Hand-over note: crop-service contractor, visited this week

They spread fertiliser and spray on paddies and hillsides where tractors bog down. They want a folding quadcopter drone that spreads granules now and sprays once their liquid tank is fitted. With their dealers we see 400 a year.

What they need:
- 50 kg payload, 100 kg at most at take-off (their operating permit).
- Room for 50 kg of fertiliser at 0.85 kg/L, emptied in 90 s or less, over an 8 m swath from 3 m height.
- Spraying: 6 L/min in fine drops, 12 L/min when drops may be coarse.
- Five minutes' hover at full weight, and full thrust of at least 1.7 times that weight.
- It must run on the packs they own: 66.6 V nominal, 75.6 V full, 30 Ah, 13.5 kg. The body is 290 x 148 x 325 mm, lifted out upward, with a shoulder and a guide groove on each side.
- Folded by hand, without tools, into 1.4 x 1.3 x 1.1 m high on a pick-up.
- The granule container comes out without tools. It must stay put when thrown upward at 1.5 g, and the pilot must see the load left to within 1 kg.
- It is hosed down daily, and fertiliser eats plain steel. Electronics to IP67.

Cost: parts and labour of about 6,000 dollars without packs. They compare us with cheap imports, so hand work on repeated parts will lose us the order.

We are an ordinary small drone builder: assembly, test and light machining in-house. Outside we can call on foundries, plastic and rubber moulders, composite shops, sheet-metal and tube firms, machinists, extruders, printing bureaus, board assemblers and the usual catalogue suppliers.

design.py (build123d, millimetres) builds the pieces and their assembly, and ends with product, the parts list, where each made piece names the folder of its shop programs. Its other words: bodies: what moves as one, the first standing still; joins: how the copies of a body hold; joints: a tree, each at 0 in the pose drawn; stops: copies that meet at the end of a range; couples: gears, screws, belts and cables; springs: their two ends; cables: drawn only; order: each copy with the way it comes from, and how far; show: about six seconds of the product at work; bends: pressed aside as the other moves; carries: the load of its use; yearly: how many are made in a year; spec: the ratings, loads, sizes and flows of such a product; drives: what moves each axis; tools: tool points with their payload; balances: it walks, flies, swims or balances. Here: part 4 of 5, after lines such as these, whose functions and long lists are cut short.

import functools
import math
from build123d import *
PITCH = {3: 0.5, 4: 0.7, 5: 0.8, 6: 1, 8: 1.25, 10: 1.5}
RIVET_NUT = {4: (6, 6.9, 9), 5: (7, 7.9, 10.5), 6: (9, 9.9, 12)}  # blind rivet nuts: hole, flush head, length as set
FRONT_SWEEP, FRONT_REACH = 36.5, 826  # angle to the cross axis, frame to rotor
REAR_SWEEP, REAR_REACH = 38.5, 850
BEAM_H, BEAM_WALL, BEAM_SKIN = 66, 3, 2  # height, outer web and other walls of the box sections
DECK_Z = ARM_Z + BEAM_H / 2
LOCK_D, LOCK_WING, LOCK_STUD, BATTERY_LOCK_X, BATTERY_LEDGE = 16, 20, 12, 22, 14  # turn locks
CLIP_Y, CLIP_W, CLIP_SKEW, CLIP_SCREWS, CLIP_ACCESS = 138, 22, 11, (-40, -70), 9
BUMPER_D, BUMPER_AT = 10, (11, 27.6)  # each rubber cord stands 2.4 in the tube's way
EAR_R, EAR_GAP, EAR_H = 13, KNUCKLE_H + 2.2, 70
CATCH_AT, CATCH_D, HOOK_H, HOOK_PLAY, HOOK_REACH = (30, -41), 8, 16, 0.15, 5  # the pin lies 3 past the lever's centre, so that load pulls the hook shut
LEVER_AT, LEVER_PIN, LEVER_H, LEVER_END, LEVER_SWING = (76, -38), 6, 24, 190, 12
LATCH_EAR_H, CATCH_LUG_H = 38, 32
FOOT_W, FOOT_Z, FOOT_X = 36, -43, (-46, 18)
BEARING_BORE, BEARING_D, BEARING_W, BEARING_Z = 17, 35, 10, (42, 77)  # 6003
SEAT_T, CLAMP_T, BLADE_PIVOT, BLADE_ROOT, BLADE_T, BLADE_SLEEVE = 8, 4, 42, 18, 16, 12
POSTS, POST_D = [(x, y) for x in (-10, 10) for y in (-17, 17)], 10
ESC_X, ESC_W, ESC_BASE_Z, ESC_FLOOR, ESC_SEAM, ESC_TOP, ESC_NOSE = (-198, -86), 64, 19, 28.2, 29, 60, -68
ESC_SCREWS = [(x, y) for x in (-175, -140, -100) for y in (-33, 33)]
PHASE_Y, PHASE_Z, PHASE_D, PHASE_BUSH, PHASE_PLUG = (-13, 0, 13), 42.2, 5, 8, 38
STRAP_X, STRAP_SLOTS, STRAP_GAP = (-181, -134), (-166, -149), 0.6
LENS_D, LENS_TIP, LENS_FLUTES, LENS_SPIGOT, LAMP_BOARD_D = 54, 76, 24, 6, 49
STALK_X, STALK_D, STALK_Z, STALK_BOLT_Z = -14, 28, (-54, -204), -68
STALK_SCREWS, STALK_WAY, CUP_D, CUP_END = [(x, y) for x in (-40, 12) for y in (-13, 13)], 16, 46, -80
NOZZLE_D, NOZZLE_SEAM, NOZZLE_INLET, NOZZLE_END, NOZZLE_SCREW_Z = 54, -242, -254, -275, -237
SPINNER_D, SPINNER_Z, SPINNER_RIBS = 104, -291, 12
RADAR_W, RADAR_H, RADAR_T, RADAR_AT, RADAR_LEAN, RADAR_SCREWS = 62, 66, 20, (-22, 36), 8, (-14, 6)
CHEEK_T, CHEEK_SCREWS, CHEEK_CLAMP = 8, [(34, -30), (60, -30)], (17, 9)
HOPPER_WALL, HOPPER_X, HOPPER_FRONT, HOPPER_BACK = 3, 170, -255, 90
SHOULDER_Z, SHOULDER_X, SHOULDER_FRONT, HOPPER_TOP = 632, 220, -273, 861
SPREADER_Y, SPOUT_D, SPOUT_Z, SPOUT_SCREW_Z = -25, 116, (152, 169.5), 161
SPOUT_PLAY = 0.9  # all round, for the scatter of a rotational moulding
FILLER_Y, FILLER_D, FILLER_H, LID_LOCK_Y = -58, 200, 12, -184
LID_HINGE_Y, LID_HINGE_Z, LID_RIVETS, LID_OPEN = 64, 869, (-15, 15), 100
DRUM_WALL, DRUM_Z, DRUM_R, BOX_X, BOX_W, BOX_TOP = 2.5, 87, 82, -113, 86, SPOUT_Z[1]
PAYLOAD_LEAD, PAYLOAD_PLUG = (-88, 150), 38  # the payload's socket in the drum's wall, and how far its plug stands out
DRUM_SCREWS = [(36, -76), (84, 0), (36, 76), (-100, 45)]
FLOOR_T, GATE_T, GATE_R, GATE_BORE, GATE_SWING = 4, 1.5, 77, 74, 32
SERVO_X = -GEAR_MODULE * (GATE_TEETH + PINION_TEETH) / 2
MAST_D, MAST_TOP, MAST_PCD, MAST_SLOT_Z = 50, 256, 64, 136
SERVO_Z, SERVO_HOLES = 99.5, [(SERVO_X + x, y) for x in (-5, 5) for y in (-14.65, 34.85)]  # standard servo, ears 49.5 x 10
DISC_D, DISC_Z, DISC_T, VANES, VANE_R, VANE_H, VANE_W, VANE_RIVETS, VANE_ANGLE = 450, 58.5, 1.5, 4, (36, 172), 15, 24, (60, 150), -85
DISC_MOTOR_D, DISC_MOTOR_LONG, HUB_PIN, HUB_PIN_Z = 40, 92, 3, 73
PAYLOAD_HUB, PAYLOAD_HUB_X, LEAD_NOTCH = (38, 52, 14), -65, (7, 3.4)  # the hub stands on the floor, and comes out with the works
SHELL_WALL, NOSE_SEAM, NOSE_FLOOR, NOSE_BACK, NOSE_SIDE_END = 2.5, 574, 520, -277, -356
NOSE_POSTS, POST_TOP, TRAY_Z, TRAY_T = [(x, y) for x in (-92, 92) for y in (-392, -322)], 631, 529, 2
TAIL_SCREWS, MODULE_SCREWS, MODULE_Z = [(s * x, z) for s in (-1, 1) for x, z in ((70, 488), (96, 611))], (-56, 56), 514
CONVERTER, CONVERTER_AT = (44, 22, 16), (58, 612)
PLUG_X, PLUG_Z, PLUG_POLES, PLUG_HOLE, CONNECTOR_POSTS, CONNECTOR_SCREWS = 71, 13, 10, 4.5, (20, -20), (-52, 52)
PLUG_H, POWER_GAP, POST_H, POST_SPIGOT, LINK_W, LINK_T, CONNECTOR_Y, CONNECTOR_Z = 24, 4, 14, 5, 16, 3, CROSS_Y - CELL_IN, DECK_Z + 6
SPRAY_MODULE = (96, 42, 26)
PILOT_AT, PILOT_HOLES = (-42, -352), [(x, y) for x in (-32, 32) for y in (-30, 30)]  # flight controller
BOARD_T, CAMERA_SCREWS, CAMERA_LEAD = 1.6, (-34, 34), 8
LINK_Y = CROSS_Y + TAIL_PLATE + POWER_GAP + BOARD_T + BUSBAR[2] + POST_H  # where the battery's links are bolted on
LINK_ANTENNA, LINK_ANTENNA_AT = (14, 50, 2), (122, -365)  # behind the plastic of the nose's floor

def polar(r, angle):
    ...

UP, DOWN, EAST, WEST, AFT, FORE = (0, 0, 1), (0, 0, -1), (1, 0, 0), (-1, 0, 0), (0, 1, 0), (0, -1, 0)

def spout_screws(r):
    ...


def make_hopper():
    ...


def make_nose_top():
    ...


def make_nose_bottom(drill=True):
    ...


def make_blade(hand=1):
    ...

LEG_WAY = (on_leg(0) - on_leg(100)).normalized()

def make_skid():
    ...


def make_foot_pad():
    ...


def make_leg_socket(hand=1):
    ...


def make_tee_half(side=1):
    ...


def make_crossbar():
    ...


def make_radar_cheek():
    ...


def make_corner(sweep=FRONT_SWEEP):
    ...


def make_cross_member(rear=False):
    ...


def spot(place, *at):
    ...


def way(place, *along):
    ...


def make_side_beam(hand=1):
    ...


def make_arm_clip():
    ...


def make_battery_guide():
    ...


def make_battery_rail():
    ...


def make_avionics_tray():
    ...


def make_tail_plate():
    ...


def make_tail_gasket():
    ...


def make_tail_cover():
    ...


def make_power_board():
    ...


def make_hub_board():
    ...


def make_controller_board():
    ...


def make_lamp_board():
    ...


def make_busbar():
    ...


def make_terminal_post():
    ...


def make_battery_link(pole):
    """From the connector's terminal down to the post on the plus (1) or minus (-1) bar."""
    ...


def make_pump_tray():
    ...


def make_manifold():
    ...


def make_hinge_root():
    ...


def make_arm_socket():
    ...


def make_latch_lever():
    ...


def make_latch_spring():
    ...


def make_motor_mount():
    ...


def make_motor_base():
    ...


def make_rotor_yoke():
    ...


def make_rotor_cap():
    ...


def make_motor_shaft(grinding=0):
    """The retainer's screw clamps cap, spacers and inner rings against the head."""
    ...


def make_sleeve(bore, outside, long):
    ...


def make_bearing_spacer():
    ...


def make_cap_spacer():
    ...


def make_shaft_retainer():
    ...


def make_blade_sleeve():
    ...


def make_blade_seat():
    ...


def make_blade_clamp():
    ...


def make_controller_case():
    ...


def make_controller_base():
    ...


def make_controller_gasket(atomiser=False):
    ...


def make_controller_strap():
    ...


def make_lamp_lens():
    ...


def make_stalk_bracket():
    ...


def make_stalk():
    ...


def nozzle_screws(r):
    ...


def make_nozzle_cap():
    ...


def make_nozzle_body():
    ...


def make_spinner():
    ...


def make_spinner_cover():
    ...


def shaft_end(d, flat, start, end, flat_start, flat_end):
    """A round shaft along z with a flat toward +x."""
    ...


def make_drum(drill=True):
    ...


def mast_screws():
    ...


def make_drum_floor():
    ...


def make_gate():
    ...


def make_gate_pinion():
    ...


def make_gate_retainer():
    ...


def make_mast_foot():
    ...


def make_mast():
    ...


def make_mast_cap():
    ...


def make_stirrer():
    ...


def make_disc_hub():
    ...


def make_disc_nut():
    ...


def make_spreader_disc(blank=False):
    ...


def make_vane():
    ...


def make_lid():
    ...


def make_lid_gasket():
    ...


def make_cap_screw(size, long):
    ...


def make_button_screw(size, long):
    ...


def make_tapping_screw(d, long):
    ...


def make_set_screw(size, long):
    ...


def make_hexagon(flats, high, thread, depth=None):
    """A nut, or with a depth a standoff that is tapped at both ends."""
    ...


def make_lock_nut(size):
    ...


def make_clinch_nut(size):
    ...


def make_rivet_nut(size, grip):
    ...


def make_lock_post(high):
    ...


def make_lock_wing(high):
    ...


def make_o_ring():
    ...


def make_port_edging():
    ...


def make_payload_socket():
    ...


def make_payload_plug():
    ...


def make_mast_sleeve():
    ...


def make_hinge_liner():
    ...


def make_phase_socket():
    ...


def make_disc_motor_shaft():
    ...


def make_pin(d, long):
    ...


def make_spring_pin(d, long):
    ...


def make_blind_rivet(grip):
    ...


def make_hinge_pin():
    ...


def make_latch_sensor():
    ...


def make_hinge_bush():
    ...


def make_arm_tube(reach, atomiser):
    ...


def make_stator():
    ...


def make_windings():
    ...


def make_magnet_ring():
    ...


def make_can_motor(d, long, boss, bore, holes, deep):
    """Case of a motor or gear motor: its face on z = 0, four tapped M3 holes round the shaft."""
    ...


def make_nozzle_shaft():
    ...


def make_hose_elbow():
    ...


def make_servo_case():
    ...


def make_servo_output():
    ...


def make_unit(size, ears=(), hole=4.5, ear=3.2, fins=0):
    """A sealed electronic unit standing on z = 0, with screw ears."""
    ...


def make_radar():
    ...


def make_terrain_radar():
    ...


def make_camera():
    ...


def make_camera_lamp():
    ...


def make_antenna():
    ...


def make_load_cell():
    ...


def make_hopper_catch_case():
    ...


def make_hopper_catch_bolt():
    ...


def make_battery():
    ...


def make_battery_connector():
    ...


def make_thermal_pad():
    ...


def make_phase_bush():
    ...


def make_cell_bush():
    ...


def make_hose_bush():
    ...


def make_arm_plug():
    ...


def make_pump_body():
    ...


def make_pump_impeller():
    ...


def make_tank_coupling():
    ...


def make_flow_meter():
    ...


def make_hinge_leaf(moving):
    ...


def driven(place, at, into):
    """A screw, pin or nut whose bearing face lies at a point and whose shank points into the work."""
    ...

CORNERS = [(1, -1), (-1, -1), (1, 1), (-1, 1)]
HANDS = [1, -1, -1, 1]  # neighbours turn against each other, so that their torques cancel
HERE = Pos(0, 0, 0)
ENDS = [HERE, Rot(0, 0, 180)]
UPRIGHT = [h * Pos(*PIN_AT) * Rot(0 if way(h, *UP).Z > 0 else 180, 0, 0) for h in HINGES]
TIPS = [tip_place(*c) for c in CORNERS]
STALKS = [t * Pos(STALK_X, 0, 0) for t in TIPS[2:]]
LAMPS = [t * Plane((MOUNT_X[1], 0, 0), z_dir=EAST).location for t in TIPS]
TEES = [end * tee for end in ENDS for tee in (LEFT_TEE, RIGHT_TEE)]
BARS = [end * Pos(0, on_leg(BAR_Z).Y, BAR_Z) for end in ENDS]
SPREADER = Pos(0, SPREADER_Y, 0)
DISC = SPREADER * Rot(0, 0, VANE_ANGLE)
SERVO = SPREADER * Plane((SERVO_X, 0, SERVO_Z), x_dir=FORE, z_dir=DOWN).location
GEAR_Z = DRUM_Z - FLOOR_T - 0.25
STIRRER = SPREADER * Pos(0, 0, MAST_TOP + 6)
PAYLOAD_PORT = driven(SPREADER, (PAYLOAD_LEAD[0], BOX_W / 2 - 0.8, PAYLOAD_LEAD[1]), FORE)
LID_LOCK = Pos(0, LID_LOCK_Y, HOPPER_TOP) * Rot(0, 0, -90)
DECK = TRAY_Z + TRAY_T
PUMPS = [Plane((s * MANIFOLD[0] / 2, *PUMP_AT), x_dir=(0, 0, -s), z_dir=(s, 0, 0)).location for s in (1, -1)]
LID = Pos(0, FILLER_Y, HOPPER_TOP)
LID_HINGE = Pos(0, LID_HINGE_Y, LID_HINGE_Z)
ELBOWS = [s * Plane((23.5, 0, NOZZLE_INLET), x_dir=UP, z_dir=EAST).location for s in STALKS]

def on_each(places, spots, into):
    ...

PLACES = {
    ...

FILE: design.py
    "Front controller gasket": [t * Pos(0, 0, ESC_FLOOR - 0.1) for t in TIPS[:2]],
    "Rear controller gasket": [t * Pos(0, 0, ESC_FLOOR - 0.1) for t in TIPS[2:]],
    "Controller base": TIPS,
    "Case screw": on_each(TIPS, [(x, y, ESC_BASE_Z) for x, y in ESC_SCREWS[4:]], UP),
    "Controller strap": TIPS,
    "Strap screw": on_each(TIPS, [(x, y, ESC_BASE_Z - STRAP_GAP - 5) for x, y in ESC_SCREWS[:4]], UP),
    "Lamp lens": LAMPS,
    "Lamp board": [lamp * Pos(0, 0, -LENS_SPIGOT - BOARD_T) for lamp in LAMPS],
    # atomisers
    "Stalk bracket": STALKS,
    "Bracket screw": on_each(TIPS[2:], [(x, y, FOOT_Z - 6) for x, y in STALK_SCREWS], UP),
    "Stalk": STALKS,
    "Stalk screw": [driven(p, (0, s * 22, STALK_BOLT_Z), (0, -s, 0)) for p in STALKS for s in (1, -1)],
    "Nozzle cap": STALKS,
    "Nozzle body": STALKS,
    "Nozzle screw": [driven(p, at, along) for p in STALKS for at, along in nozzle_screws(NOZZLE_D / 2)],
    "Nozzle motor": [p * Pos(0, 0, NOZZLE_SEAM) * Rot(180, 0, 0) for p in STALKS],
    "Nozzle shaft": [p * Pos(0, 0, NOZZLE_SEAM) * Rot(180, 0, 0) for p in STALKS],
    "Nozzle motor screw": on_each(STALKS, [(*polar(12.5, 45 + 90 * k), NOZZLE_SEAM - 4) for k in range(4)], UP),
    "Hose elbow": ELBOWS,
    "Hose bush": STALKS,
    "Spinner": STALKS,
    "Spinner cover": STALKS,
    "Spinner screw": on_each(STALKS, [(0, 0, SPINNER_Z - 5)], UP),
    # hopper and spreader
    "Hopper": [HERE],
    "Lid": [LID],
    "Lid gasket": [LID * Pos(0, 0, FILLER_H - 1)],
    "Lid lock post": [LID_LOCK],
    "Lid lock wing": [LID_LOCK],
    "Lid lock nut": [LID_LOCK],
    "Lid hinge fixed leaf": [LID_HINGE],
    "Lid hinge moving leaf": [LID_HINGE],
    "Hopper rivet": [Pos(x, LID_HINGE_Y + 12, HOPPER_TOP + 2) for x in LID_RIVETS],
    "Lid rivet": on_each([HERE], [(x, LID_HINGE_Y - 11, HOPPER_TOP + 2) for x in LID_RIVETS], UP),
    "Drum": [SPREADER],
    "Spout screw": [driven(HERE, at, along) for at, along in spout_screws(SPOUT_D / 2 + SPOUT_PLAY + 3.1)],
    "Spout nut": [driven(HERE, at, along) for at, along in spout_screws(SPOUT_D / 2)],
    "Drum floor": [SPREADER * Pos(0, 0, DRUM_Z - FLOOR_T)],
    "Drum screw": on_each([SPREADER], [(x, y, DRUM_Z - FLOOR_T) for x, y in DRUM_SCREWS], UP),
    "Gate": [SPREADER * Pos(0, 0, GEAR_Z - GATE_T)],
    "Gate retainer": [SPREADER * Pos(0, 0, DRUM_Z - FLOOR_T - 4.5)],
    "Mast screw": on_each([SPREADER], [(x, y, DRUM_Z - FLOOR_T - 4.5) for x, y in mast_screws()], UP),
    "Gate pinion": [SPREADER * Pos(SERVO_X, 0, GEAR_Z - 3)],
    "Pinion screw": on_each([SPREADER], [(SERVO_X, s * 7, GEAR_Z - 3) for s in (1, -1)], UP),
    "Servo case": [SERVO],
    "Servo output": [SERVO],
    "Servo spacer": [SPREADER * Pos(x, y, DRUM_Z) for x, y in SERVO_HOLES],
    "Servo screw": [SPREADER * Pos(x, y, SERVO_Z) for x, y in SERVO_HOLES],
    "Payload hub": [SPREADER * Plane((PAYLOAD_HUB_X, 0, DRUM_Z + PAYLOAD_HUB[0] / 2), x_dir=UP, z_dir=WEST).location],
    "Mast foot": [SPREADER * Pos(0, 0, DRUM_Z)],
    "Mast": [SPREADER],
    "Mast sleeve": [SPREADER],
    "Payload socket": [PAYLOAD_PORT],
    "Payload nut": [driven(SPREADER, (PAYLOAD_LEAD[0], BOX_W / 2 - 3.55, PAYLOAD_LEAD[1]), AFT)],
    "Payload plug": [PAYLOAD_PORT],
    "Mast cap": [SPREADER * Pos(0, 0, MAST_TOP)],
    "Disc motor": [DISC * Rot(0, 0, -VANE_ANGLE) * Pos(0, 0, DRUM_Z) * Rot(180, 0, 0)],
    "Disc motor shaft": [DISC * Pos(0, 0, DRUM_Z) * Rot(180, 0, 0)],
    "Disc motor screw": on_each([SPREADER], [(*polar(14, 45 + 90 * k), DRUM_Z - FLOOR_T) for k in range(4)], UP),
    "Stirrer motor": [SPREADER * Pos(0, 0, MAST_TOP)],
    "Stirrer motor shaft": [SPREADER * Pos(0, 0, MAST_TOP)],
    "Stirrer motor screw": [SPREADER * Pos(*polar(11, 45 + 90 * k), MAST_TOP + 3) for k in range(4)],
    "Stirrer": [STIRRER],
    "Stirrer set screw": [driven(STIRRER, (10.5, 0, 5), WEST)],
    "Stirrer finger": [driven(STIRRER, (0, s * 12, 5), (0, -s, 0)) for s in (1, -1)],
    "Disc hub": [DISC],
    "Hub set screw": [driven(DISC, (9, 0, HUB_PIN_Z), WEST)],
    "Hub pin": [driven(DISC, (0, -10, HUB_PIN_Z), FORE)],
    "Drive pin": [DISC * Pos(20, 0, DISC_Z + 0.1)],
    "Spreader disc": [DISC * Pos(0, 0, DISC_Z)],
    "Vane": [DISC * Rot(0, 0, 360 * k / VANES) * Pos(0, 0, DISC_Z + DISC_T) for k in range(VANES)],
    "Vane rivet": on_each([DISC], [(*polar(r, 360 * k / VANES), DISC_Z) for k in range(VANES) for r in VANE_RIVETS], UP),
    "Disc nut": [DISC],
}


def placed(name, shape):
    return [place * shape for place in PLACES[name]]


if __name__ == "__main__":
    assembly = Compound(children=[
        *placed("Front cross member", make_cross_member()),  # Front cross member
        *placed("Rear cross member", make_cross_member(rear=True)),  # Rear cross member
        *placed("Front corner", make_corner(FRONT_SWEEP)),  # Front corner
        *placed("Rear corner", make_corner(REAR_SWEEP)),  # Rear corner
        *placed("Left side beam", make_side_beam(1)),  # Left side beam
        *placed("Right side beam", make_side_beam(-1)),  # Right side beam
        *placed("Front frame screw", make_button_screw(6, 10)),  # Front frame screw
        *placed("Rear frame screw", make_button_screw(6, 14)),  # Rear frame screw
        *placed("Side frame screw", make_button_screw(6, 12)),  # Side frame screw
        *placed("Arm clip", make_arm_clip()),  # Arm clip
        *placed("Clip bumper", make_pin(BUMPER_D, CLIP_W - 2)),  # Clip bumper
        *placed("Clip screw", make_tapping_screw(4.2, 16)),  # Clip screw
        *placed("Battery guide", make_battery_guide()),  # Battery guide
        *placed("Guide screw", make_button_screw(4, 14)),  # Guide screw
        *placed("Guide nut", make_rivet_nut(4, BEAM_SKIN)),  # Guide nut
        *placed("Battery rail", make_battery_rail()),  # Battery rail
        *placed("Rail screw", make_button_screw(4, 8)),  # Rail screw
        *placed("Battery lock post", make_lock_post(BATTERY_LEDGE + 0.3)),  # Battery lock post
        *placed("Battery lock wing", make_lock_wing(BATTERY_LEDGE + 0.3)),  # Battery lock wing
        *placed("Battery lock nut", make_lock_nut(6)),  # Battery lock nut
        *placed("Load cell", make_load_cell()),  # Load cell
        *placed("Cell screw", make_button_screw(4, 16)),  # Cell screw
        *placed("Cell nut", make_rivet_nut(4, BEAM_SKIN)),  # Cell nut
        *placed("Cell bush", make_cell_bush()),  # Cell bush
        *placed("Hopper catch case", make_hopper_catch_case()),  # Hopper catch case
        *placed("Hopper catch bolt", make_hopper_catch_bolt()),  # Hopper catch bolt
        *placed("Hopper catch screw", make_button_screw(4, 16)),  # Hopper catch screw
        *placed("Hopper catch nut", make_rivet_nut(4, BEAM_SKIN)),  # Hopper catch nut
        *placed("Battery", make_battery()),  # Battery
        *placed("Battery connector", make_battery_connector()),  # Battery connector
        *placed("Connector screw", make_button_screw(4, 14)),  # Connector screw
        *placed("Connector nut", make_rivet_nut(4, BEAM_SKIN)),  # Connector nut
        *placed("Power board", make_power_board()),  # Power board
        *placed("Busbar", make_busbar()),  # Busbar
        *placed("Terminal post", make_terminal_post()),  # Terminal post
        *placed("Plus link", make_battery_link(1)),  # Plus link
        *placed("Minus link", make_battery_link(-1)),  # Minus link
        *placed("Link screw", make_button_screw(6, 10)),  # Link screw
        *placed("Arm plug", make_arm_plug()),  # Arm plug
        *placed("Power board spacer", make_sleeve(3.2, 6, POWER_GAP)),  # Power board spacer
        *placed("Power board screw", make_button_screw(3, 12)),  # Power board screw
        *placed("Avionics converter", make_unit(CONVERTER)),  # Avionics converter
        *placed("Tail plate", make_tail_plate()),  # Tail plate
        *placed("Tail gasket", make_tail_gasket()),  # Tail gasket
        *placed("Tail cover", make_tail_cover()),  # Tail cover
        *placed("Tail plate nut", make_clinch_nut(4)),  # Tail plate nut
        *placed("Port edging", make_port_edging()),  # Port edging
        *placed("Tail screw", make_button_screw(4, 10)),  # Tail screw
        *placed("Spray module", make_unit(SPRAY_MODULE, [(x, 0) for x in MODULE_SCREWS], fins=13)),  # Spray module
        *placed("Module screw", make_button_screw(4, 10)),  # Module screw
        *placed("Avionics tray", make_avionics_tray()),  # Avionics tray
        *placed("Tray screw", make_button_screw(5, 14)),  # Tray screw
        *placed("Tray nut", make_rivet_nut(5, BEAM_WALL)),  # Tray nut
        *placed("Flight controller", make_unit((52, 84, 30), PILOT_HOLES, 3.2, 2, 7)),  # Flight controller
        *placed("Radio", make_unit((40, 56, 14))),  # Radio
        *placed("Hub board", make_hub_board()),  # Hub board
        *placed("Tray spacer", make_sleeve(3.2, 6, 4)),  # Tray spacer
        *placed("Avionics screw", make_button_screw(3, 10)),  # Avionics screw
        *placed("Avionics nut", make_clinch_nut(3)),  # Avionics nut
        *placed("Nose top", make_nose_top()),  # Nose top
        *placed("Nose bottom", make_nose_bottom()),  # Nose bottom
        *placed("Nose post", make_hexagon(7, POST_TOP - DECK, 4, 10)),  # Nose post
        *placed("Nose screw", make_button_screw(4, 10)),  # Nose screw
        *placed("Camera", make_camera()),  # Camera
        *placed("Camera lamp", make_camera_lamp()),  # Camera lamp
        *placed("Camera screw", make_button_screw(3, 8)),  # Camera screw
        *placed("Antenna", make_antenna()),  # Antenna
        *placed("Antenna nut", make_hexagon(15, 3, 12)),  # Antenna nut
        *placed("Link antenna", make_unit(LINK_ANTENNA)),  # Link antenna
        *placed("Skid", make_skid()),  # Skid
        *placed("Foot pad", make_foot_pad()),  # Foot pad
        *placed("Leg socket A", make_leg_socket(1)),  # Leg socket A
        *placed("Leg socket B", make_leg_socket(-1)),  # Leg socket B
        *placed("Leg bolt", make_button_screw(5, 45)),  # Leg bolt
        *placed("Socket screw", make_cap_screw(6, 20)),  # Socket screw
        *placed("Crossbar", make_crossbar()),  # Crossbar
        *placed("Tee half A", make_tee_half(1)),  # Tee half A
        *placed("Tee half B", make_tee_half(-1)),  # Tee half B
        *placed("Tee web screw", make_button_screw(3, 16)),  # Tee web screw
        *placed("Tee leg screw", make_cap_screw(3, 45)),  # Tee leg screw
        *placed("Tee bar screw", make_cap_screw(3, 35)),  # Tee bar screw
        *placed("Tee nut", make_lock_nut(3)),  # Tee nut
        *placed("Radar cheek", make_radar_cheek()),  # Radar cheek
        *placed("Cheek clamp screw", make_cap_screw(4, 16)),  # Cheek clamp screw
        *placed("Cheek screw", make_button_screw(4, 14)),  # Cheek screw
        *placed("Obstacle radar", make_radar()),  # Obstacle radar
        *placed("Terrain radar", make_terrain_radar()),  # Terrain radar
        *placed("Pump tray", make_pump_tray()),  # Pump tray
        *placed("Manifold", make_manifold()),  # Manifold
        *placed("Manifold screw", make_button_screw(4, 10)),  # Manifold screw
        *placed("Tank coupling", make_tank_coupling()),  # Tank coupling
        *placed("Pump body", make_pump_body()),  # Pump body
        *placed("Pump impeller", make_pump_impeller()),  # Pump impeller
        *placed("Flow meter", make_flow_meter()),  # Flow meter
        *placed("Meter screw", make_button_screw(3, 8)),  # Meter screw
        *placed("Meter nut", make_clinch_nut(3)),  # Meter nut
        *placed("Pump tray nut", make_clinch_nut(4)),  # Pump tray nut
        *placed("Port ring", make_o_ring()),  # Port ring
        *placed("Hinge root", make_hinge_root()),  # Hinge root
        *placed("Root bolt", make_cap_screw(6, 22)),  # Root bolt
        *placed("Hinge bush", make_hinge_bush()),  # Hinge bush
        *placed("Root liner", make_hinge_liner()),  # Root liner
        *placed("Socket liner", make_hinge_liner()),  # Socket liner
        *placed("Catch pin", make_pin(CATCH_D, CATCH_LUG_H)),  # Catch pin
        *placed("Latch sensor", make_latch_sensor()),  # Latch sensor
        *placed("Sensor nut", make_hexagon(13, 4, 8)),  # Sensor nut
        *placed("Hinge pin", make_hinge_pin()),  # Hinge pin
        *placed("Hinge washer", make_sleeve(10.5, 20, 2)),  # Hinge washer
        *placed("Hinge nut", make_lock_nut(10)),  # Hinge nut
        *placed("Arm socket", make_arm_socket()),  # Arm socket
        *placed("Sleeve rivet", make_blind_rivet(5.7)),  # Sleeve rivet
        *placed("Latch lever", make_latch_lever()),  # Latch lever
        *placed("Lever pin", make_pin(LEVER_PIN, 36)),  # Lever pin
        *placed("Latch spring", make_latch_spring()),  # Latch spring
        *placed("Front arm tube", make_arm_tube(FRONT_REACH, False)),  # Front arm tube
        *placed("Rear arm tube", make_arm_tube(REAR_REACH, True)),  # Rear arm tube
        *placed("Motor mount", make_motor_mount()),  # Motor mount
        *placed("Mount screw", make_cap_screw(4, 18)),  # Mount screw
        *placed("Mount rivet", make_blind_rivet(5.7)),  # Mount rivet
        *placed("Motor base", make_motor_base()),  # Motor base
        *placed("Motor screw", make_cap_screw(5, 16)),  # Motor screw
        *placed("Stator", make_stator()),  # Stator
        *placed("Windings", make_windings()),  # Windings
        *placed("Bearing outer ring", make_sleeve(23.2, BEARING_D, BEARING_W)),  # Bearing outer ring
        *placed("Bearing inner ring", make_sleeve(BEARING_BORE, 22.8, BEARING_W)),  # Bearing inner ring
        *placed("Bearing spacer", make_bearing_spacer()),  # Bearing spacer
        *placed("Cap spacer", make_cap_spacer()),  # Cap spacer
        *placed("Motor shaft", make_motor_shaft()),  # Motor shaft
        *placed("Shaft retainer", make_shaft_retainer()),  # Shaft retainer
        *placed("Retainer screw", make_button_screw(8, 16)),  # Retainer screw
        *placed("Rotor cap", make_rotor_cap()),  # Rotor cap
        *placed("Rotor yoke", make_rotor_yoke()),  # Rotor yoke
        *placed("Magnet ring", make_magnet_ring()),  # Magnet ring
        *placed("Blade seat", make_blade_seat()),  # Blade seat
        *placed("Blade clamp", make_blade_clamp()),  # Blade clamp
        *placed("Hub post", make_sleeve(5.3, POST_D, BLADE_T + 2)),  # Hub post
        *placed("Hub screw", make_button_screw(5, 40)),  # Hub screw
        *placed("Blade sleeve", make_blade_sleeve()),  # Blade sleeve
        *placed("Lower blade washer", make_sleeve(12.2, 32, 1.2)),  # Lower blade washer
        *placed("Upper blade washer", make_sleeve(12.2, 32, 1)),  # Upper blade washer
        *placed("Pivot screw", make_button_screw(8, 30)),  # Pivot screw
        *placed("Blade CCW", make_blade(1)),  # Blade CCW
        *placed("Blade CW", make_blade(-1)),  # Blade CW
        *placed("Controller case", make_controller_case()),  # Controller case
        *placed("Phase bush", make_phase_bush()),  # Phase bush
        *placed("Phase socket", make_phase_socket()),  # Phase socket
        *placed("Phase plug", make_pin(PHASE_D, PHASE_PLUG)),  # Phase plug
        *placed("Thermal pad", make_thermal_pad()),  # Thermal pad
        *placed("Capacitor pad", make_thermal_pad()),  # Capacitor pad
        *placed("Controller board", make_controller_board()),  # Controller board
        *placed("Board screw", make_button_screw(3, 6)),  # Board screw
        *placed("Front controller gasket", make_controller_gasket()),  # Front controller gasket
        *placed("Rear controller gasket", make_controller_gasket(atomiser=True)),  # Rear controller gasket
        *placed("Controller base", make_controller_base()),  # Controller base
        *placed("Case screw", make_cap_screw(4, 16)),  # Case screw
        *placed("Controller strap", make_controller_strap()),  # Controller strap
        *placed("Strap screw", make_cap_screw(4, 22)),  # Strap screw
        *placed("Lamp lens", make_lamp_lens()),  # Lamp lens
        *placed("Lamp board", make_lamp_board()),  # Lamp board
        *placed("Stalk bracket", make_stalk_bracket()),  # Stalk bracket
        *placed("Bracket screw", make_cap_screw(4, 12)),  # Bracket screw
        *placed("Stalk", make_stalk()),  # Stalk
        *placed("Stalk screw", make_button_screw(5, 10)),  # Stalk screw
        *placed("Nozzle cap", make_nozzle_cap()),  # Nozzle cap
        *placed("Nozzle body", make_nozzle_body()),  # Nozzle body
        *placed("Nozzle screw", make_button_screw(3, 8)),  # Nozzle screw
        *placed("Nozzle motor", make_can_motor(36, 30, (6.9, 0.5), 6, 25, 6)),  # Nozzle motor
        *placed("Nozzle shaft", make_nozzle_shaft()),  # Nozzle shaft
        *placed("Nozzle motor screw", make_cap_screw(3, 8)),  # Nozzle motor screw
        *placed("Hose bush", make_hose_bush()),  # Hose bush
        *placed("Hose elbow", make_hose_elbow()),  # Hose elbow
        *placed("Spinner", make_spinner()),  # Spinner
        *placed("Spinner cover", make_spinner_cover()),  # Spinner cover
        *placed("Spinner screw", make_button_screw(3, 10)),  # Spinner screw
        *placed("Hopper", make_hopper()),  # Hopper
        *placed("Lid", make_lid()),  # Lid
        *placed("Lid gasket", make_lid_gasket()),  # Lid gasket
        *placed("Lid lock post", make_lock_post(2 + SHELL_WALL)),  # Lid lock post
        *placed("Lid lock wing", make_lock_wing(2 + SHELL_WALL)),  # Lid lock wing
        *placed("Lid lock nut", make_rivet_nut(6, HOPPER_WALL)),  # Lid lock nut
        *placed("Lid hinge fixed leaf", make_hinge_leaf(False)),  # Lid hinge fixed leaf
        *placed("Lid hinge moving leaf", make_hinge_leaf(True)),  # Lid hinge moving leaf
        *placed("Hopper rivet", make_blind_rivet(2 + HOPPER_WALL)),  # Hopper rivet
        *placed("Lid rivet", make_blind_rivet(2 + SHELL_WALL)),  # Lid rivet
        *placed("Drum", make_drum()),  # Drum
        *placed("Spout screw", make_button_screw(4, 14)),  # Spout screw
        *placed("Spout nut", make_rivet_nut(4, HOPPER_WALL + 0.15)),  # Spout nut
        *placed("Drum floor", make_drum_floor()),  # Drum floor
        *placed("Drum screw", make_tapping_screw(3.5, 13)),  # Drum screw
        *placed("Gate", make_gate()),  # Gate
        *placed("Gate retainer", make_gate_retainer()),  # Gate retainer
        *placed("Mast screw", make_button_screw(4, 14)),  # Mast screw

        *placed("Gate pinion", make_gate_pinion()),  # Gate pinion
        *placed("Pinion screw", make_button_screw(3, 6)),  # Pinion screw
        *placed("Servo case", make_servo_case()),  # Servo case
        *placed("Servo output", make_servo_output()),  # Servo output
        *placed("Servo spacer", make_sleeve(3.2, 6, SERVO_Z - 2.5 - DRUM_Z)),  # Servo spacer
        *placed("Servo screw", make_button_screw(3, 16)),  # Servo screw
        *placed("Payload hub", make_unit(PAYLOAD_HUB)),  # Payload hub
        *placed("Mast foot", make_mast_foot()),  # Mast foot
        *placed("Mast", make_mast()),  # Mast
        *placed("Mast sleeve", make_mast_sleeve()),  # Mast sleeve
        *placed("Payload socket", make_payload_socket()),  # Payload socket
        *placed("Payload nut", make_hexagon(15, 3, 12)),  # Payload nut
        *placed("Payload plug", make_payload_plug()),  # Payload plug
        *placed("Mast cap", make_mast_cap()),  # Mast cap
        *placed("Disc motor", make_can_motor(DISC_MOTOR_D, DISC_MOTOR_LONG, (22, 2.5), 8, 28, 7)),  # Disc motor
        *placed("Disc motor shaft", make_disc_motor_shaft()),  # Disc motor shaft
        *placed("Disc motor screw", make_button_screw(3, 8)),  # Disc motor screw
        *placed("Stirrer motor", make_can_motor(28, 71, (16, 2), 6, 22, 5)),  # Stirrer motor
        *placed("Stirrer motor shaft", shaft_end(6, 5.5, -5, 16, 4, 16)),  # Stirrer motor shaft
        *placed("Stirrer motor screw", make_button_screw(3, 6)),  # Stirrer motor screw
        *placed("Stirrer", make_stirrer()),  # Stirrer
        *placed("Stirrer set screw", make_set_screw(4, 8)),  # Stirrer set screw
        *placed("Stirrer finger", make_pin(5, 40)),  # Stirrer finger
        *placed("Disc hub", make_disc_hub()),  # Disc hub
        *placed("Hub set screw", make_set_screw(5, 6)),  # Hub set screw
        *placed("Hub pin", make_spring_pin(HUB_PIN, 20)),  # Hub pin
        *placed("Drive pin", make_pin(4, 6)),  # Drive pin
        *placed("Spreader disc", make_spreader_disc()),  # Spreader disc
        *placed("Vane", make_vane()),  # Vane
        *placed("Vane rivet", make_blind_rivet(DISC_T + 1)),  # Vane rivet
        *placed("Disc nut", make_disc_nut()),  # Disc nut
    ])

# ================================================================ the product
BLACK, GRAPHITE, SHELL, DRUM_GREY, CARBON = "#242426 anodised aluminium", "#28282a plastic", "#5a6468 plastic", "#3f484a plastic", "#303032 plastic"
MOTOR_SET = "frameless outrunner motor 120 x 30, 36 slots, 42 poles, 60 rpm/V, 80 V, 3.7 kW rated, 11.6 kW peak"
NOZZLE_MOTOR = "sealed brushless motor 36 x 30 with driver, 80 V, 500 W, 16000 rpm"
DISC_MOTOR = "sealed brushless planetary gear motor 40 mm with driver and stainless shaft, 80 V, 450 W, 1200 rpm, 3.2 N m, IP67"
STIRRER_MOTOR = "sealed geared motor 28 x 71 with stainless shaft, 24 V, 60 rpm, 0.6 N m"
GATE_SERVO = "waterproof digital servo 40 x 20 with round horn, 6 V, 180 deg, 2 N m"
PUMP = "impeller pump with brushless motor 24 V 120 W, 16 L/min, M20 x 1.5 inlet, IP67"
CAMERA_UNIT = "FPV camera 120 deg with two LED lamps, 12 V 8 W, IP67"
BATTERY_LOCK = "turn lock 16 x 14, indexing every 90 deg, M6 stud"
LID_LOCK_UNIT = "turn lock 16 x 4.5, indexing every 90 deg, M6 stud"
HOPPER_CATCH = "flanged spring latch, bevelled square bolt 16, travel 16, 8 to 14 N, with knob and rest position"
LID_HINGE_UNIT = "stainless torque hinge 60 x 34, 1 N m, stop at 100 deg"
LINER = "square-section rubber ring 30 x 36 x 6.5, 70 Shore A"
TUBE_RIVET = "stainless blind rivet 4 x 10, dome, grip 4.5 to 6.5"


def made(folder, material, finish, **more):
    return {"folder": folder, "material": material, "finish": finish, **more}


def screw(name):
    return {"bought": name, "material": "stainless steel A2", "finish": "blackened steel"}


def unit(name, material, finish, grams, **more):
    return {"bought": name, "material": material, "finish": finish, "grams": grams, **more}


def thread(d, start, end, male=False, pitch=None):
    return {"male": male, "d": d, "pitch": pitch or PITCH[d], "from": list(start), "to": list(end)}


def rivet_nut(size, grams):
    long = RIVET_NUT[size][2]
    return unit(f"blind rivet nut M{size}, reduced head, sheet 0.5-3, stainless", "stainless steel A2", "steel", grams, set=True,
        threads=[thread(size, (0, 0, -long / 2), (0, 0, -long))])


def face_threads(circle, deep):
    return [thread(3, (*polar(circle / 2, 45 + 90 * k), 0), (*polar(circle / 2, 45 + 90 * k), -deep)) for k in range(4)]


def side_threads(spots):
    return [thread(4, (s * RADAR_W / 2, u, v), (s * (RADAR_W / 2 - 8), u, v)) for s in (1, -1) for u, v in spots]


PIECES = {
    "Front cross member": made("front_cross_member", "aluminium 6063-T6", BLACK),
    "Rear cross member": made("rear_cross_member", "aluminium 6063-T6", BLACK),
    "Front corner": made("front_corner", "aluminium 6061-T6", BLACK),
    "Rear corner": made("rear_corner", "aluminium 6061-T6", BLACK),
    "Left side beam": made("left_side_beam", "aluminium 6063-T6", BLACK),
    "Right side beam": made("right_side_beam", "aluminium 6063-T6", BLACK),
    "Front frame screw": screw("ISO7380 M6x10"),
    "Rear frame screw": screw("ISO7380 M6x14"),
    "Side frame screw": screw("ISO7380 M6x12"),
    "Arm clip": made("arm_clip", "PA6-GF30", GRAPHITE),
    "Clip bumper": unit("rubber cord 10 x 20", "rubber EPDM", "black rubber", 1.8),
    "Clip screw": screw("TAPPING 4.2x16"),
    "Battery guide": made("battery_guide", "aluminium 6063-T6", BLACK),
    "Guide screw": screw("ISO7380 M4x14"),
    "Guide nut": rivet_nut(4, 1.1),
    "Battery rail": made("battery_rail", "aluminium 5052-H32", BLACK),
    "Rail screw": screw("ISO7380 M4x8"),
    "Battery lock post": unit(BATTERY_LOCK, "stainless steel 304", "blackened steel", 26, threads=[thread(6, (0, 0, 0), (0, 0, -LOCK_STUD), True)]),
    "Battery lock wing": unit(BATTERY_LOCK, "stainless steel 304", "blackened steel", 12),
    "Battery lock nut": screw("ISO7040 M6"),
    "Load cell": unit("load cell 50 kg with saddle, 3.3 to 10 V, IP67", "aluminium", BLACK, 70),
    "Cell screw": screw("ISO7380 M4x16"),
    "Cell nut": rivet_nut(4, 1.1),
    "Cell bush": unit("cable grommet 3 x 5", "rubber EPDM", "black rubber", 0.1),
    "Hopper catch case": unit(HOPPER_CATCH, "aluminium", BLACK, 36),
    "Hopper catch bolt": unit(HOPPER_CATCH, "stainless steel 304", "blackened steel", 85),
    "Hopper catch screw": screw("ISO7380 M4x16"),
    "Hopper catch nut": rivet_nut(4, 1.1),
    "Battery": unit("lithium battery pack 18S 66.6 V 30 Ah with protection, thermistor and power button", "lithium cells in a plastic case", "#66706c plastic", 13500),
    "Battery connector": unit("blade battery connector 80 V 400 A, 700 A for 10 s, sealed, with precharge contact and M6 terminals", "copper in PA6", "black plastic", 170,
        threads=[thread(6, (x, LINK_Y - CONNECTOR_Y, CONNECTOR_Z - DECK_Z), (x, LINK_Y - CONNECTOR_Y - 12, CONNECTOR_Z - DECK_Z)) for x in CONNECTOR_POSTS]),
    "Connector screw": screw("ISO7380 M4x14"),
    "Connector nut": rivet_nut(4, 1.1),
    "Power board": made("power_board", "FR4", "green"),
    "Busbar": made("busbar", "copper", "tin"),
    "Terminal post": made("terminal_post", "brass C360", "tin"),
    "Plus link": made("plus_link", "copper", "tin"),
    "Minus link": made("minus_link", "copper", "tin"),
    "Link screw": screw("ISO7380 M6x10"),
    "Arm plug": unit("keyed power plug and board socket, 2 poles, 80 V 90 A, 180 A for 10 s", "brass in PA6", "yellow plastic", 22),
    "Power board spacer": unit("nylon spacer 6 x 3.2 x 4", "PA6", "black plastic", 0.1),
    "Power board screw": screw("ISO7380 M3x12"),
    "Avionics converter": unit("potted converter 80 V to 24 V 60 W", "aluminium", BLACK, 32),
    "Tail plate": made("tail_plate", "aluminium 5052-H32", BLACK),
    "Tail gasket": made("tail_gasket", "foam", "black rubber"),
    "Tail cover": made("tail_cover", "ASA", SHELL),
    "Tail plate nut": screw("CLINCH M4"),
    "Port edging": unit("oblong cable grommet 44 x 26 x 6", "rubber EPDM", "black rubber", 1.5),
    "Tail screw": screw("ISO7380 M4x10"),
    "Spray module": unit("potted two-channel pump driver 80 V to 24 V, 2 x 280 W with current limit, CAN", "aluminium", BLACK, 190),
    "Module screw": screw("ISO7380 M4x10"),
    "Avionics tray": made("avionics_tray", "aluminium 5052-H32", BLACK),
    "Tray screw": screw("ISO7380 M5x14"),
    "Tray nut": rivet_nut(5, 1.7),
    "Flight controller": unit("flight controller with damped IMU and RTK receiver, CAN, 5 V 6 W, IP67", "aluminium", "grey anodised aluminium", 190),
    "Radio": unit("radio and video link 2.4 GHz, 12 V 5 W, IP67", "aluminium", BLACK, 45),
    "Hub board": made("hub_board", "FR4", "green"),
    "Tray spacer": unit("nylon spacer 6 x 3.2 x 4", "PA6", "black plastic", 0.1),
    "Avionics screw": screw("ISO7380 M3x10"),
    "Avionics nut": screw("CLINCH M3"),
    "Nose top": made("nose_top", "ASA", SHELL),
    "Nose bottom": made("nose_bottom", "ASA", SHELL),
    "Nose post": unit("aluminium hexagon standoff M4 x 100", "aluminium", "aluminium", 11, threads=[thread(4, (0, 0, 0), (0, 0, 10)), thread(4, (0, 0, 100), (0, 0, 90))]),
    "Nose screw": screw("ISO7380 M4x10"),
    "Camera": unit(CAMERA_UNIT, "aluminium", "#3a3c40 plastic", 110, threads=[thread(3, (x, 0, 0), (x, 0, 7)) for x in CAMERA_SCREWS]),
    "Camera lamp": unit(CAMERA_UNIT, "PC", "#f2ecb0 plastic", 2),
    "Camera screw": screw("ISO7380 M3x8"),
    "Antenna": unit("helical RTK antenna 40 x 45 with M12 stud", "ASA", SHELL, 35, threads=[thread(12, (0, 0, 0), (0, 0, -10), True, 1)]),
    "Antenna nut": unit("panel nut M12 x 1", "brass", "nickel", 2, threads=[thread(12, (0, 0, 0), (0, 0, 3), pitch=1)]),
    "Link antenna": unit("self-adhesive dipole antenna 2.4 GHz, 14 x 50, with coax lead", "FR4", "black plastic", 3),
    "Skid": made("skid", "aluminium 6061-T6", BLACK),
    "Foot pad": made("foot_pad", "rubber EPDM", "black rubber"),
    "Leg socket A": made("leg_socket_a", "aluminium 6061-T6", BLACK),
    "Leg socket B": made("leg_socket_b", "aluminium 6061-T6", BLACK),
    "Leg bolt": screw("ISO7380 M5x45"),
    "Socket screw": screw("ISO4762 M6x20"),
    "Crossbar": made("crossbar", "aluminium 6061-T6", BLACK),
    "Tee half A": made("tee_half_a", "PA6-GF30", GRAPHITE),
    "Tee half B": made("tee_half_b", "PA6-GF30", GRAPHITE),
    "Tee web screw": screw("ISO7380 M3x16"),
    "Tee leg screw": screw("ISO4762 M3x45"),
    "Tee bar screw": screw("ISO4762 M3x35"),
    "Tee nut": screw("ISO10511 M3"),
    "Radar cheek": made("radar_cheek", "aluminium 6061-T6", BLACK),
    "Cheek clamp screw": screw("ISO4762 M4x16"),
    "Cheek screw": screw("ISO7380 M4x14"),
    "Obstacle radar": unit("obstacle radar 77 GHz, CAN, 12 V 3 W, IP67", "PC", GRAPHITE, 95, threads=side_threads([(0, v) for v in RADAR_SCREWS])),
    "Terrain radar": unit("terrain radar 24 GHz, CAN, 12 V 2 W, IP67", "PC", GRAPHITE, 90, threads=side_threads(CHEEK_SCREWS)),
    "Pump tray": made("pump_tray", "aluminium 5052-H32", BLACK),
    "Manifold": made("manifold", "acetal (POM)", "black plastic"),
    "Manifold screw": screw("ISO7380 M4x10"),
    "Tank coupling": unit("self-sealing quick coupling, bore 14, M20 x 1.5", "PP", "black plastic", 20, threads=[thread(20, (0, 0, 0), (0, 0, -11), True, 1.5)]),
    "Pump body": unit(PUMP, "PP and aluminium", "black plastic", 260, threads=[thread(20, (0, 0, 0), (0, 0, -14), True, 1.5)]),
    "Pump impeller": unit(PUMP, "PPS", "black plastic", 35),
    "Flow meter": unit("two-channel ultrasonic flow meter 20 L/min, CAN, 12 V, IP67", "PP", "black plastic", 90),
    "Meter screw": screw("ISO7380 M3x8"),
    "Meter nut": screw("CLINCH M3"),
    "Pump tray nut": screw("CLINCH M4"),
    "Port ring": {"bought": "ORING 20x2", "material": "rubber FKM", "finish": "black rubber"},
    "Hinge root": made("hinge_root", "aluminium 7075-T6", BLACK),
    "Root bolt": screw("ISO4762 M6x22"),
    "Hinge bush": unit("flanged composite bush 12 x 14 x 17, flange 20", "mild steel strip with sintered bronze and PTFE lining", "tin-plated steel", 5),
    "Root liner": unit(LINER, "rubber EPDM", "black rubber", 2.3),
    "Socket liner": unit(LINER, "rubber EPDM", "black rubber", 2.3),
    "Catch pin": unit("hardened stainless dowel pin 8 m6 x 32, ISO 8734 C1", "stainless steel 420", "steel", 12.5),
    "Latch sensor": unit("inductive sensor M8 x 16, range 2, 12 V, IP67", "stainless steel", "steel", 6, threads=[thread(8, (0, 0, 0), (0, 0, -16), True, 1)]),
    "Sensor nut": screw("ISO4035 M8x1"),
    "Hinge pin": unit("shoulder screw 12 x 70, M10, ISO 7379, 12.9, zinc flake", "hardened alloy steel", "zinc steel", 86,
    threads=[thread(10, (0, 0, -EAR_H), (0, 0, -EAR_H - 16), True)]),
    "Hinge washer": screw("ISO7089 M10"),
    "Hinge nut": screw("ISO7040 M10"),
    "Arm socket": made("arm_socket", "aluminium 6061-T6", BLACK),
    "Sleeve rivet": unit(TUBE_RIVET, "stainless steel A2", "blackened steel", 1.5, set=True),
    "Latch lever": made("latch_lever", "aluminium 7075-T6", BLACK),
    "Lever pin": unit("hardened stainless dowel pin 6 m6 x 36, ISO 8734 C1", "stainless steel 420", "steel", 8),
    "Latch spring": made("latch_spring", "stainless steel 304", "steel"),
    "Front arm tube": unit("twill carbon fibre tube 50 x 46 x 820 with cable slot and rivet holes", "carbon fibre", CARBON, 380),
    "Rear arm tube": unit("twill carbon fibre tube 50 x 46 x 844 with cable slot, rivet holes and hose hole", "carbon fibre", CARBON, 390),
    "Motor mount": made("motor_mount", "aluminium 6061-T6", BLACK),
    "Mount screw": screw("ISO4762 M4x18"),
    "Mount rivet": unit(TUBE_RIVET, "stainless steel A2", "blackened steel", 1.5, set=True),
    "Motor base": made("motor_base", "aluminium 6061-T6", "#8c8c8e anodised aluminium"),
    "Motor screw": screw("ISO4762 M5x16"),
    "Stator": unit(MOTOR_SET, "electrical steel on an aluminium hub", "steel", 840),
    "Windings": unit(MOTOR_SET, "varnished copper", "#3a2418 paint", 516),
    "Bearing outer ring": {"bought": "BEARING 6003"},
    "Bearing inner ring": {"bought": "BEARING 6003"},
    "Bearing spacer": made("bearing_spacer", "aluminium 6061-T6", "aluminium"),
    "Cap spacer": made("cap_spacer", "stainless steel 303", "steel"),
    "Motor shaft": made("motor_shaft", "stainless steel 420", "steel"),
    "Shaft retainer": made("shaft_retainer", "stainless steel 303", "steel"),
    "Retainer screw": screw("ISO7380 M8x16"),
    "Rotor cap": made("rotor_cap", "aluminium 6061-T6", BLACK),
    "Rotor yoke": made("rotor_yoke", "mild steel S235", "#2c2c2e paint"),
    "Magnet ring": unit(MOTOR_SET, "neodymium magnets", "nickel", 228),
    "Blade seat": made("blade_seat", "aluminium 7075-T6", BLACK),
    "Blade clamp": made("blade_clamp", "aluminium 7075-T6", BLACK),
    "Hub post": unit("aluminium spacer 10 x 5.3 x 18", "aluminium", BLACK, 2.7),
    "Hub screw": screw("ISO7380 M5x40"),
    "Blade sleeve": made("blade_sleeve", "stainless steel 303", "steel"),
    "Lower blade washer": unit("rubber washer 12.2 x 32 x 1.2, 80 Shore A", "rubber NBR", "black rubber", 1),
    "Upper blade washer": unit("PTFE washer 12.2 x 32 x 1", "PTFE", "black plastic", 1.5),
    "Pivot screw": screw("ISO7380 M8x30"),
    "Blade CCW": made("blade_ccw", "PA6-GF30", "#3c3c3e plastic"),
    "Blade CW": made("blade_cw", "PA6-GF30", "#3c3c3e plastic"),
    "Controller case": made("controller_case", "aluminium 6061-T6", BLACK),
    "Phase bush": unit("sealing cable grommet 5 x 8 x 22", "rubber EPDM", "black rubber", 1),
    "Phase socket": unit("board socket for a 5 mm bullet plug, 100 A, 180 A for 10 s", "brass", "gold", 3.5),
    "Phase plug": unit("sleeved bullet plug 5 x 38, 100 A, 180 A for 10 s", "brass", "gold", 5),
    "Thermal pad": unit("self-adhesive thermal pad 26 x 40 x 1.25, 6 W/mK", "silicone", "#8fa3b8 rubber", 3.5),
    "Capacitor pad": unit("self-adhesive thermal pad 26 x 40 x 1.25, 6 W/mK", "silicone", "#8fa3b8 rubber", 3.5),
    "Controller board": made("controller_board", "FR4", "green"),
    "Board screw": screw("ISO7380 M3x6"),
    "Front controller gasket": made("front_controller_gasket", "silicone", "black rubber"),
    "Rear controller gasket": made("rear_controller_gasket", "silicone", "black rubber"),
    "Controller base": made("controller_base", "aluminium 6061-T6", BLACK),
    "Case screw": screw("ISO4762 M4x16"),
    "Controller strap": made("controller_strap", "aluminium 6063-T6", BLACK),
    "Strap screw": screw("ISO4762 M4x22"),
    "Lamp lens": made("lamp_lens", "PC", "#9ed455 plastic"),
    "Lamp board": made("lamp_board", "FR4", "white"),
    "Stalk bracket": made("stalk_bracket", "aluminium 6061-T6", BLACK),
    "Bracket screw": screw("ISO4762 M4x12"),
    "Stalk": made("stalk", "aluminium 6061-T6", BLACK),
    "Stalk screw": screw("ISO7380 M5x10"),
    "Nozzle cap": made("nozzle_cap", "aluminium 6061-T6", BLACK),
    "Nozzle body": made("nozzle_body", "aluminium 6061-T6", BLACK),
    "Nozzle screw": screw("ISO7380 M3x8"),
    "Nozzle motor": unit(NOZZLE_MOTOR, "aluminium", BLACK, 135, threads=face_threads(25, 6)),
    "Nozzle shaft": unit(NOZZLE_MOTOR, "stainless steel", "steel", 13, threads=[thread(3, (0, 0, 51), (0, 0, 43))]),
    "Nozzle motor screw": screw("ISO4762 M3x8"),
    "Hose bush": unit("cable sleeve grommet 14 x 16 x 22", "rubber EPDM", "black rubber", 1.2),
    "Hose elbow": unit("push-in elbow with check valve, M10 x 1, hose 8", "PBT", "black plastic", 14, threads=[thread(10, (0, 0, 0), (0, 0, -7), True, 1)]),
    "Spinner": made("spinner", "acetal (POM)", GRAPHITE),
    "Spinner cover": made("spinner_cover", "acetal (POM)", GRAPHITE),
    "Spinner screw": screw("ISO7380 M3x10"),
    "Hopper": made("hopper", "HDPE", "#dcdcdc plastic"),
    "Lid": made("lid", "ASA", "#dcdcdc plastic"),
    "Lid gasket": made("lid_gasket", "foam", "black rubber"),
    "Lid lock post": unit(LID_LOCK_UNIT, "stainless steel 304", "blackened steel", 11, threads=[thread(6, (0, 0, 0), (0, 0, -LOCK_STUD), True)]),
    "Lid lock wing": unit(LID_LOCK_UNIT, "stainless steel 304", "blackened steel", 12),
    "Lid lock nut": rivet_nut(6, 3.4),
    "Lid hinge fixed leaf": unit(LID_HINGE_UNIT, "stainless steel 304", "steel", 40),
    "Lid hinge moving leaf": unit(LID_HINGE_UNIT, "stainless steel 304", "steel", 18),
    "Hopper rivet": unit("blind rivet 4 x 8, dome, aluminium, grip 3 to 5", "aluminium AlMg3.5", "aluminium", 0.7, set=True),
    "Lid rivet": unit("blind rivet 4 x 8, dome, aluminium, grip 3 to 5", "aluminium AlMg3.5", "aluminium", 0.7, set=True),
    "Drum": made("drum", "PA6-GF30", DRUM_GREY),
    "Spout screw": screw("ISO7380 M4x14"),
    "Spout nut": rivet_nut(4, 1.1),
    "Drum floor": made("drum_floor", "aluminium 5052-H32", "#3f484a anodised aluminium"),
    "Drum screw": screw("TAPPING 3.5x13"),
    "Gate": made("gate", "stainless steel 420", "steel"),
    "Gate retainer": made("gate_retainer", "acetal (POM)", "black plastic"),
    "Mast screw": screw("ISO7380 M4x14"),
    "Gate pinion": made("gate_pinion", "stainless steel 420", "steel"),
    "Pinion screw": screw("ISO7380 M3x6"),
    "Servo case": unit(GATE_SERVO, "pa6, glass-filled", "black plastic", 58.8),
    "Servo output": unit(GATE_SERVO, "aluminium", "aluminium", 4, threads=[thread(3, (s * 7, 0, 16.75), (s * 7, 0, 12.25)) for s in (1, -1)]),
    "Servo spacer": unit("nylon spacer 6 x 3.2 x 10", "PA6", "black plastic", 0.3),
    "Servo screw": screw("ISO7380 M3x16"),
    "Payload hub": unit("potted motor driver and converter module 80 V to 24 V and 6 V, CAN", "aluminium", BLACK, 50),
    "Mast foot": made("mast_foot", "aluminium 6061-T6", BLACK),
    "Mast": made("mast", "aluminium 6061-T6", BLACK),
    "Mast sleeve": unit("rubber sleeve 48.5 x 52.5 x 32, slit for two leads", "rubber EPDM", "black rubber", 9),
    "Payload socket": unit("sealed panel socket, 4 poles, 80 V 16 A, M12 x 1, IP67", "brass in PA6", "black plastic", 9, threads=[thread(12, (0, 0, 0), (0, 0, -10), True, 1)]),
    "Payload nut": unit("stainless panel nut M12 x 1", "stainless steel A2", "steel", 2, threads=[thread(12, (0, 0, 0), (0, 0, 3), pitch=1)]),
    "Payload plug": unit("sealed cable plug with hand-turned ring, 4 poles, 80 V 16 A, IP67", "brass in PA6", "black plastic", 12),
    "Mast cap": made("mast_cap", "aluminium 6061-T6", BLACK),
    "Disc motor": unit(DISC_MOTOR, "steel and zinc", "steel", 480, threads=face_threads(28, 7)),
    "Disc motor shaft": unit(DISC_MOTOR, "stainless steel 304", "steel", 11),
    "Disc motor screw": screw("ISO7380 M3x8"),
    "Stirrer motor": unit(STIRRER_MOTOR, "steel and zinc", "steel", 171, threads=face_threads(22, 5)),
    "Stirrer motor shaft": unit(STIRRER_MOTOR, "stainless steel 304", "steel", 5.3),
    "Stirrer motor screw": screw("ISO7380 M3x6"),
    "Stirrer": made("stirrer", "aluminium 6061-T6", "aluminium"),
    "Stirrer set screw": screw("ISO4026 M4x8"),
    "Stirrer finger": {"bought": "ISO2338 5x40", "material": "stainless steel 303"},
    "Disc hub": made("disc_hub", "aluminium 6061-T6", BLACK, threads=[thread(10, (0, 0, 44), (0, 0, DISC_Z - 1), True)]),
    "Hub set screw": screw("ISO4026 M5x6"),
    "Hub pin": unit("slotted spring pin ISO 8752 3 x 20, heavy duty, stainless", "stainless spring steel 301", "steel", 0.7),
    "Drive pin": {"bought": "ISO2338 4x6", "material": "stainless steel 303"},
    "Spreader disc": made("spreader_disc", "aluminium 5052-H32", "#3f484a anodised aluminium"),
    "Vane": made("vane", "aluminium 5052-H32", "#3f484a anodised aluminium"),
    "Vane rivet": unit("blind rivet 4 x 6, dome, aluminium, grip 1 to 3", "aluminium AlMg3.5", "aluminium", 0.6, set=True),
    "Disc nut": made("disc_nut", "acetal (POM)", DRUM_GREY, threads=[thread(10, (0, 0, DISC_Z - 2.7), (0, 0, DISC_Z - 14))]),
}


def copies(name, k=0, of=1):
    """The copies of a piece: all, or the k-th of so many equal shares."""
    count = len(PLACES[name]) // of
    return [f"{name}-{k * count + i + 1}" for i in range(count)]


def share(names, k=0, of=1):
    return [copy for name in names for copy in copies(name, k, of)]


def xyz(vector):
    return [round(v, 4) for v in Vector(vector)]


def put(name, along=UP, travel=60, k=0, of=1, **more):
    """Steps that bring copies in from a direction in their own frame; those that come the same way share a step."""
    steps = {}
    for copy in copies(name, k, of):
        come = tuple(xyz(way(PLACES[name][int(copy.rpartition("-")[2]) - 1], *along).normalized()))
        steps.setdefault(come, {"put": [], "from": list(come), "travel": travel, **more})["put"].append(copy)
    return list(steps.values())


def together(names, come, travel):
    return [{"put": names, "from": xyz(come), "travel": travel}]


def group(name, steps, come, travel, **more):
    return [{"group": name, "steps": steps}, {"put": ["@" + name], "from": xyz(come), "travel": travel, **more}]


def first(*names):
    return [{"put": list(names)}]


def tube_of(k):
    return f"{'Front' if k < 2 else 'Rear'} arm tube-{k % 2 + 1}"


def gasket_of(k):
    return f"{'Front' if k < 2 else 'Rear'} controller gasket-{k % 2 + 1}"


def blade_of(k, j):
    return f"Blade {'CCW' if HANDS[k] > 0 else 'CW'}-{2 * (k > 1) + j + 1}"


def hinge(name, on, moves, place, at=(0, 0, 0), **more):
    return {"name": name, "type": "hinge", "on": on, "moves": moves, "at": xyz(spot(place, *at)), "axis": xyz(way(place, *UP)), **more}


def motor_steps(k):
    n, arm = k + 1, dict(k=k, of=4)
    rotor = first(f"Rotor cap-{n}") + put("Motor shaft", UP, 70, **arm) + put("Cap spacer", DOWN, **arm) + put("Rotor yoke", DOWN, **arm) + put("Magnet ring", DOWN, **arm)
    lower, upper = ([f"Bearing {ring} ring-{2 * k + j}" for ring in ("outer", "inner")] for j in (1, 2))
    return (first(f"Motor base-{n}") + together(lower, DOWN, 30) + put("Bearing spacer", **arm) + together(upper, UP, 30) + together([f"Stator-{n}", f"Windings-{n}"], UP, 50)
            + group(f"rotor {n}", rotor, UP, 60) + put("Shaft retainer", DOWN, 30, **arm) + put("Retainer screw", **arm))


def atomiser_steps(j):
    n, one = j + 1, dict(k=j, of=2)
    head = (first(f"Nozzle body-{n}") + together([f"Nozzle motor-{n}", f"Nozzle shaft-{n}"], UP, 70) + put("Nozzle motor screw", **one)
            + put("Hose elbow", UP, 20, **one) + put("Nozzle cap", **one) + put("Nozzle screw", UP, 20, **one)
            + put("Stalk", UP, 30, **one) + group(f"spinner {n}", first(f"Spinner-{n}") + put("Spinner cover", **one), DOWN, 40) + put("Spinner screw", **one))
    return put("Hose bush", DOWN, 30, **one) + put("Stalk bracket", DOWN, **one) + put("Bracket screw", UP, 20, **one) + group(f"atomiser {n}", head, DOWN,
        50) + put("Stalk screw", UP, 20, **one)


def arm_steps(k):
    """The motor's leads end in plugs, which enter the shut controller as the mount slides on."""
    n, arm, out = k + 1, dict(k=k, of=4), way(TIPS[k], *EAST)
    board = first(f"Controller board-{n}") + put("Phase socket", UP, 20, **arm)
    controller = (first(f"Controller case-{n}") + put("Phase bush", UP, 30, **arm) + together([f"Thermal pad-{2 * k + 1}", f"Capacitor pad-{n}"], DOWN, 60)
                  + group(f"board {n}", board, DOWN, 60) + put("Board screw", **arm)
                  + group(f"base {n}", first(f"Controller base-{n}") + together([gasket_of(k), f"Thermal pad-{2 * k + 2}"], UP, 30), DOWN, 60) + put("Case screw", **arm))
    motor = group(f"motor {n}", motor_steps(k), UP, 60) + put("Motor screw", **arm)
    steps = (first(f"Arm socket-{n}") + put("Socket liner", UP, 50, **arm) + together([tube_of(k)], out, 100) + put("Sleeve rivet", UP, 20, **arm)
             + put("Latch spring", UP, 30, **arm) + put("Latch lever", FORE, 40, **arm) + put("Lever pin", **arm)
             + group(f"controller {n}", controller, UP, 40) + put("Controller strap", DOWN, **arm) + put("Strap screw", **arm) + put("Phase plug", UP, 45, **arm)
             + group(f"mount {n}", first(f"Motor mount-{n}") + motor, out, 130) + put("Mount screw", UP, 30, **arm) + put("Mount rivet", UP, 20, **arm)
             + group(f"lamp {n}", first(f"Lamp lens-{n}") + put("Lamp board", DOWN, **arm), out, 30))
    return steps + (atomiser_steps(k - 2) if k > 1 else [])


def hinge_steps(k):
    n, arm, out = k + 1, dict(k=k, of=4), way(TIPS[k], *EAST)
    root = first(f"Hinge root-{n}") + put("Hinge bush", UP, 30, **arm) + put("Root liner", UP, 20, **arm) + put("Latch sensor", UP, 30, **arm) + put("Sensor nut", UP, 20, **arm)
    return (group(f"root {n}", root, out, 60) + put("Root bolt", **arm) + group(f"arm {n}", arm_steps(k), out, 80) + put("Hinge pin", UP, 90, **arm)
            + put("Hinge washer", UP, 20, **arm) + put("Hinge nut", UP, 20, **arm)
            + together([f"Catch pin-{n}"], way(UPRIGHT[k], *UP), 45))


def beam_steps(j):
    side, steps = CORNERS[j][0], first(f"{('Left', 'Right')[j]} side beam-1") + put("Guide nut", UP, 20, j, 2) + put("Cell nut", UP, 20, j + 1, 3) + put("Cell bush", UP, 20, j, 2)
    steps += put("Hopper catch nut", UP, 20, j, 2)
    for k in (j, j + 2):
        steps += group(f"clip {k + 1}", first(f"Arm clip-{k + 1}") + put("Clip bumper", UP, 30, k, 4), (side, 0, 0), 40) + put("Clip screw", UP, 50, k, 4)
    return group(f"side beam {j + 1}", steps, AFT, 60)


def skid_steps(j):
    skid, sockets = f"Skid-{j + 1}", [f"Leg socket A-{j + 1}", f"Leg socket B-{2 - j}"]
    legs = [way(ENDS[j], -LEG_WAY.X, s * LEG_WAY.Y, -LEG_WAY.Z) for s in (-1, 1)]
    bolts = [[1, 2, 7, 8], [5, 6, 3, 4]][j]
    steps = first(skid) + [{"put": [pad], "along": skid} for pad in copies("Foot pad", j, 2)] + [step for name, leg in zip(sockets, legs)
        for step in together([name], leg, 70)]
    return group(f"skid {j + 1}", steps + [step for pair, s in ((bolts[:2], -1), (bolts[2:], 1))
        for step in together([f"Leg bolt-{b}" for b in pair], way(ENDS[j], 0, s, 0), 60)], DOWN, 60)


def bar_steps(j):
    front, end = way(TEES[2 * j], *UP), dict(k=j, of=2)
    below = first("Pump tray-1") + put("Pump tray nut", UP, 20) + put("Meter nut", UP, 20) + put("Manifold") + put("Manifold screw") + put("Port ring", UP,
        20) + put("Tank coupling") + [s for i in (0, 1)
        for s in together([f"Pump body-{i + 1}", f"Pump impeller-{i + 1}"], way(PUMPS[i], *UP), 30)] + put("Flow meter") + put("Meter screw")
    bar = (first(f"Crossbar-{j + 1}") + together([f"Radar cheek-{2 * j + 1}"], way(BARS[j], *EAST), 200)
           + together([f"Radar cheek-{2 * j + 2}"], way(BARS[j], *WEST), 200) + put("Cheek clamp screw", UP, 30, **end)
           + put("Obstacle radar", FORE, 40, **end) + (group("pumps", below, FORE, 80) if j else put("Terrain radar", DOWN)) + put("Cheek screw", UP, 20, **end))
    return (together([f"Tee half B-{2 * j + 1}", f"Tee half A-{2 * j + 2}"], -front, 30) + group(f"bar {j + 1}", bar, front, 240)
            + together([f"Tee half A-{2 * j + 1}", f"Tee half B-{2 * j + 2}"], front, 30)
            + put("Tee web screw", **end) + put("Tee leg screw", **end) + put("Tee bar screw", **end) + put("Tee nut", UP, 15, **end))


def hopper_steps():
    mast = first("Mast cap-1") + together(["Stirrer motor-1", "Stirrer motor shaft-1"], DOWN, 40) + put("Stirrer motor screw") + put("Mast", DOWN,
        100) + put("Mast sleeve", DOWN, 80) + put("Mast foot", DOWN, 40)
    stirrer = first("Stirrer-1") + put("Stirrer finger", UP, 30)
    works = (first("Drum floor-1") + together(["Disc motor-1", "Disc motor shaft-1"], UP, 40) + put("Disc motor screw") + group("mast", mast, UP, 100)
             + put("Gate", DOWN) + put("Gate retainer", DOWN) + put("Mast screw")
             + put("Servo spacer") + together(["Servo case-1", "Servo output-1"], UP, 40) + put("Servo screw") + put("Gate pinion", DOWN) + put("Pinion screw")
             + put("Payload hub", EAST) + put("Disc hub", DOWN) + put("Hub set screw", UP, 20) + put("Hub pin", UP, 30) + put("Drive pin", DOWN, 20))
    lid = first("Lid-1") + put("Lid gasket", DOWN) + together(["Lid hinge fixed leaf-1", "Lid hinge moving leaf-1"], UP, 30) + put("Lid rivet", UP, 20)
    return (first("Hopper-1") + put("Lid lock nut", UP, 20) + put("Spout nut", UP, 20) + group("lid", lid, UP, 40) + put("Hopper rivet", UP, 20) + together(["Lid lock post-1", "Lid lock wing-1"], UP, 30)
            + group("drum", first("Drum-1") + put("Payload socket", UP, 20) + put("Payload nut", UP, 20), DOWN, 40) + put("Spout screw", UP, 20)
            + group("spreader", works + group("stirrer", stirrer, UP, 30) + put("Stirrer set screw", UP, 30), DOWN, 220) + put("Drum screw"))


def tail_steps():
    board = first("Power board-1") + put("Busbar") + put("Terminal post") + put("Arm plug")
    return (put("Battery connector", FORE, 50) + put("Connector screw") + put("Port edging", UP, 20, 1, 2) + put("Tail gasket") + put("Avionics converter")
            + put("Power board spacer", UP, 40) + group("power board", board, AFT, 50) + put("Power board screw") + put("Plus link") + put("Minus link") + put("Link screw")
            + put("Spray module") + put("Module screw") + put("Tail cover", UP, 70) + put("Tail screw", UP, 70))


def guide_steps(j):
    return group(f"guide {j + 1}", first(f"Battery guide-{j + 1}") + put("Battery rail", DOWN, 20, j, 2) + put("Rail screw", UP, 20, j, 2), UP, 80)
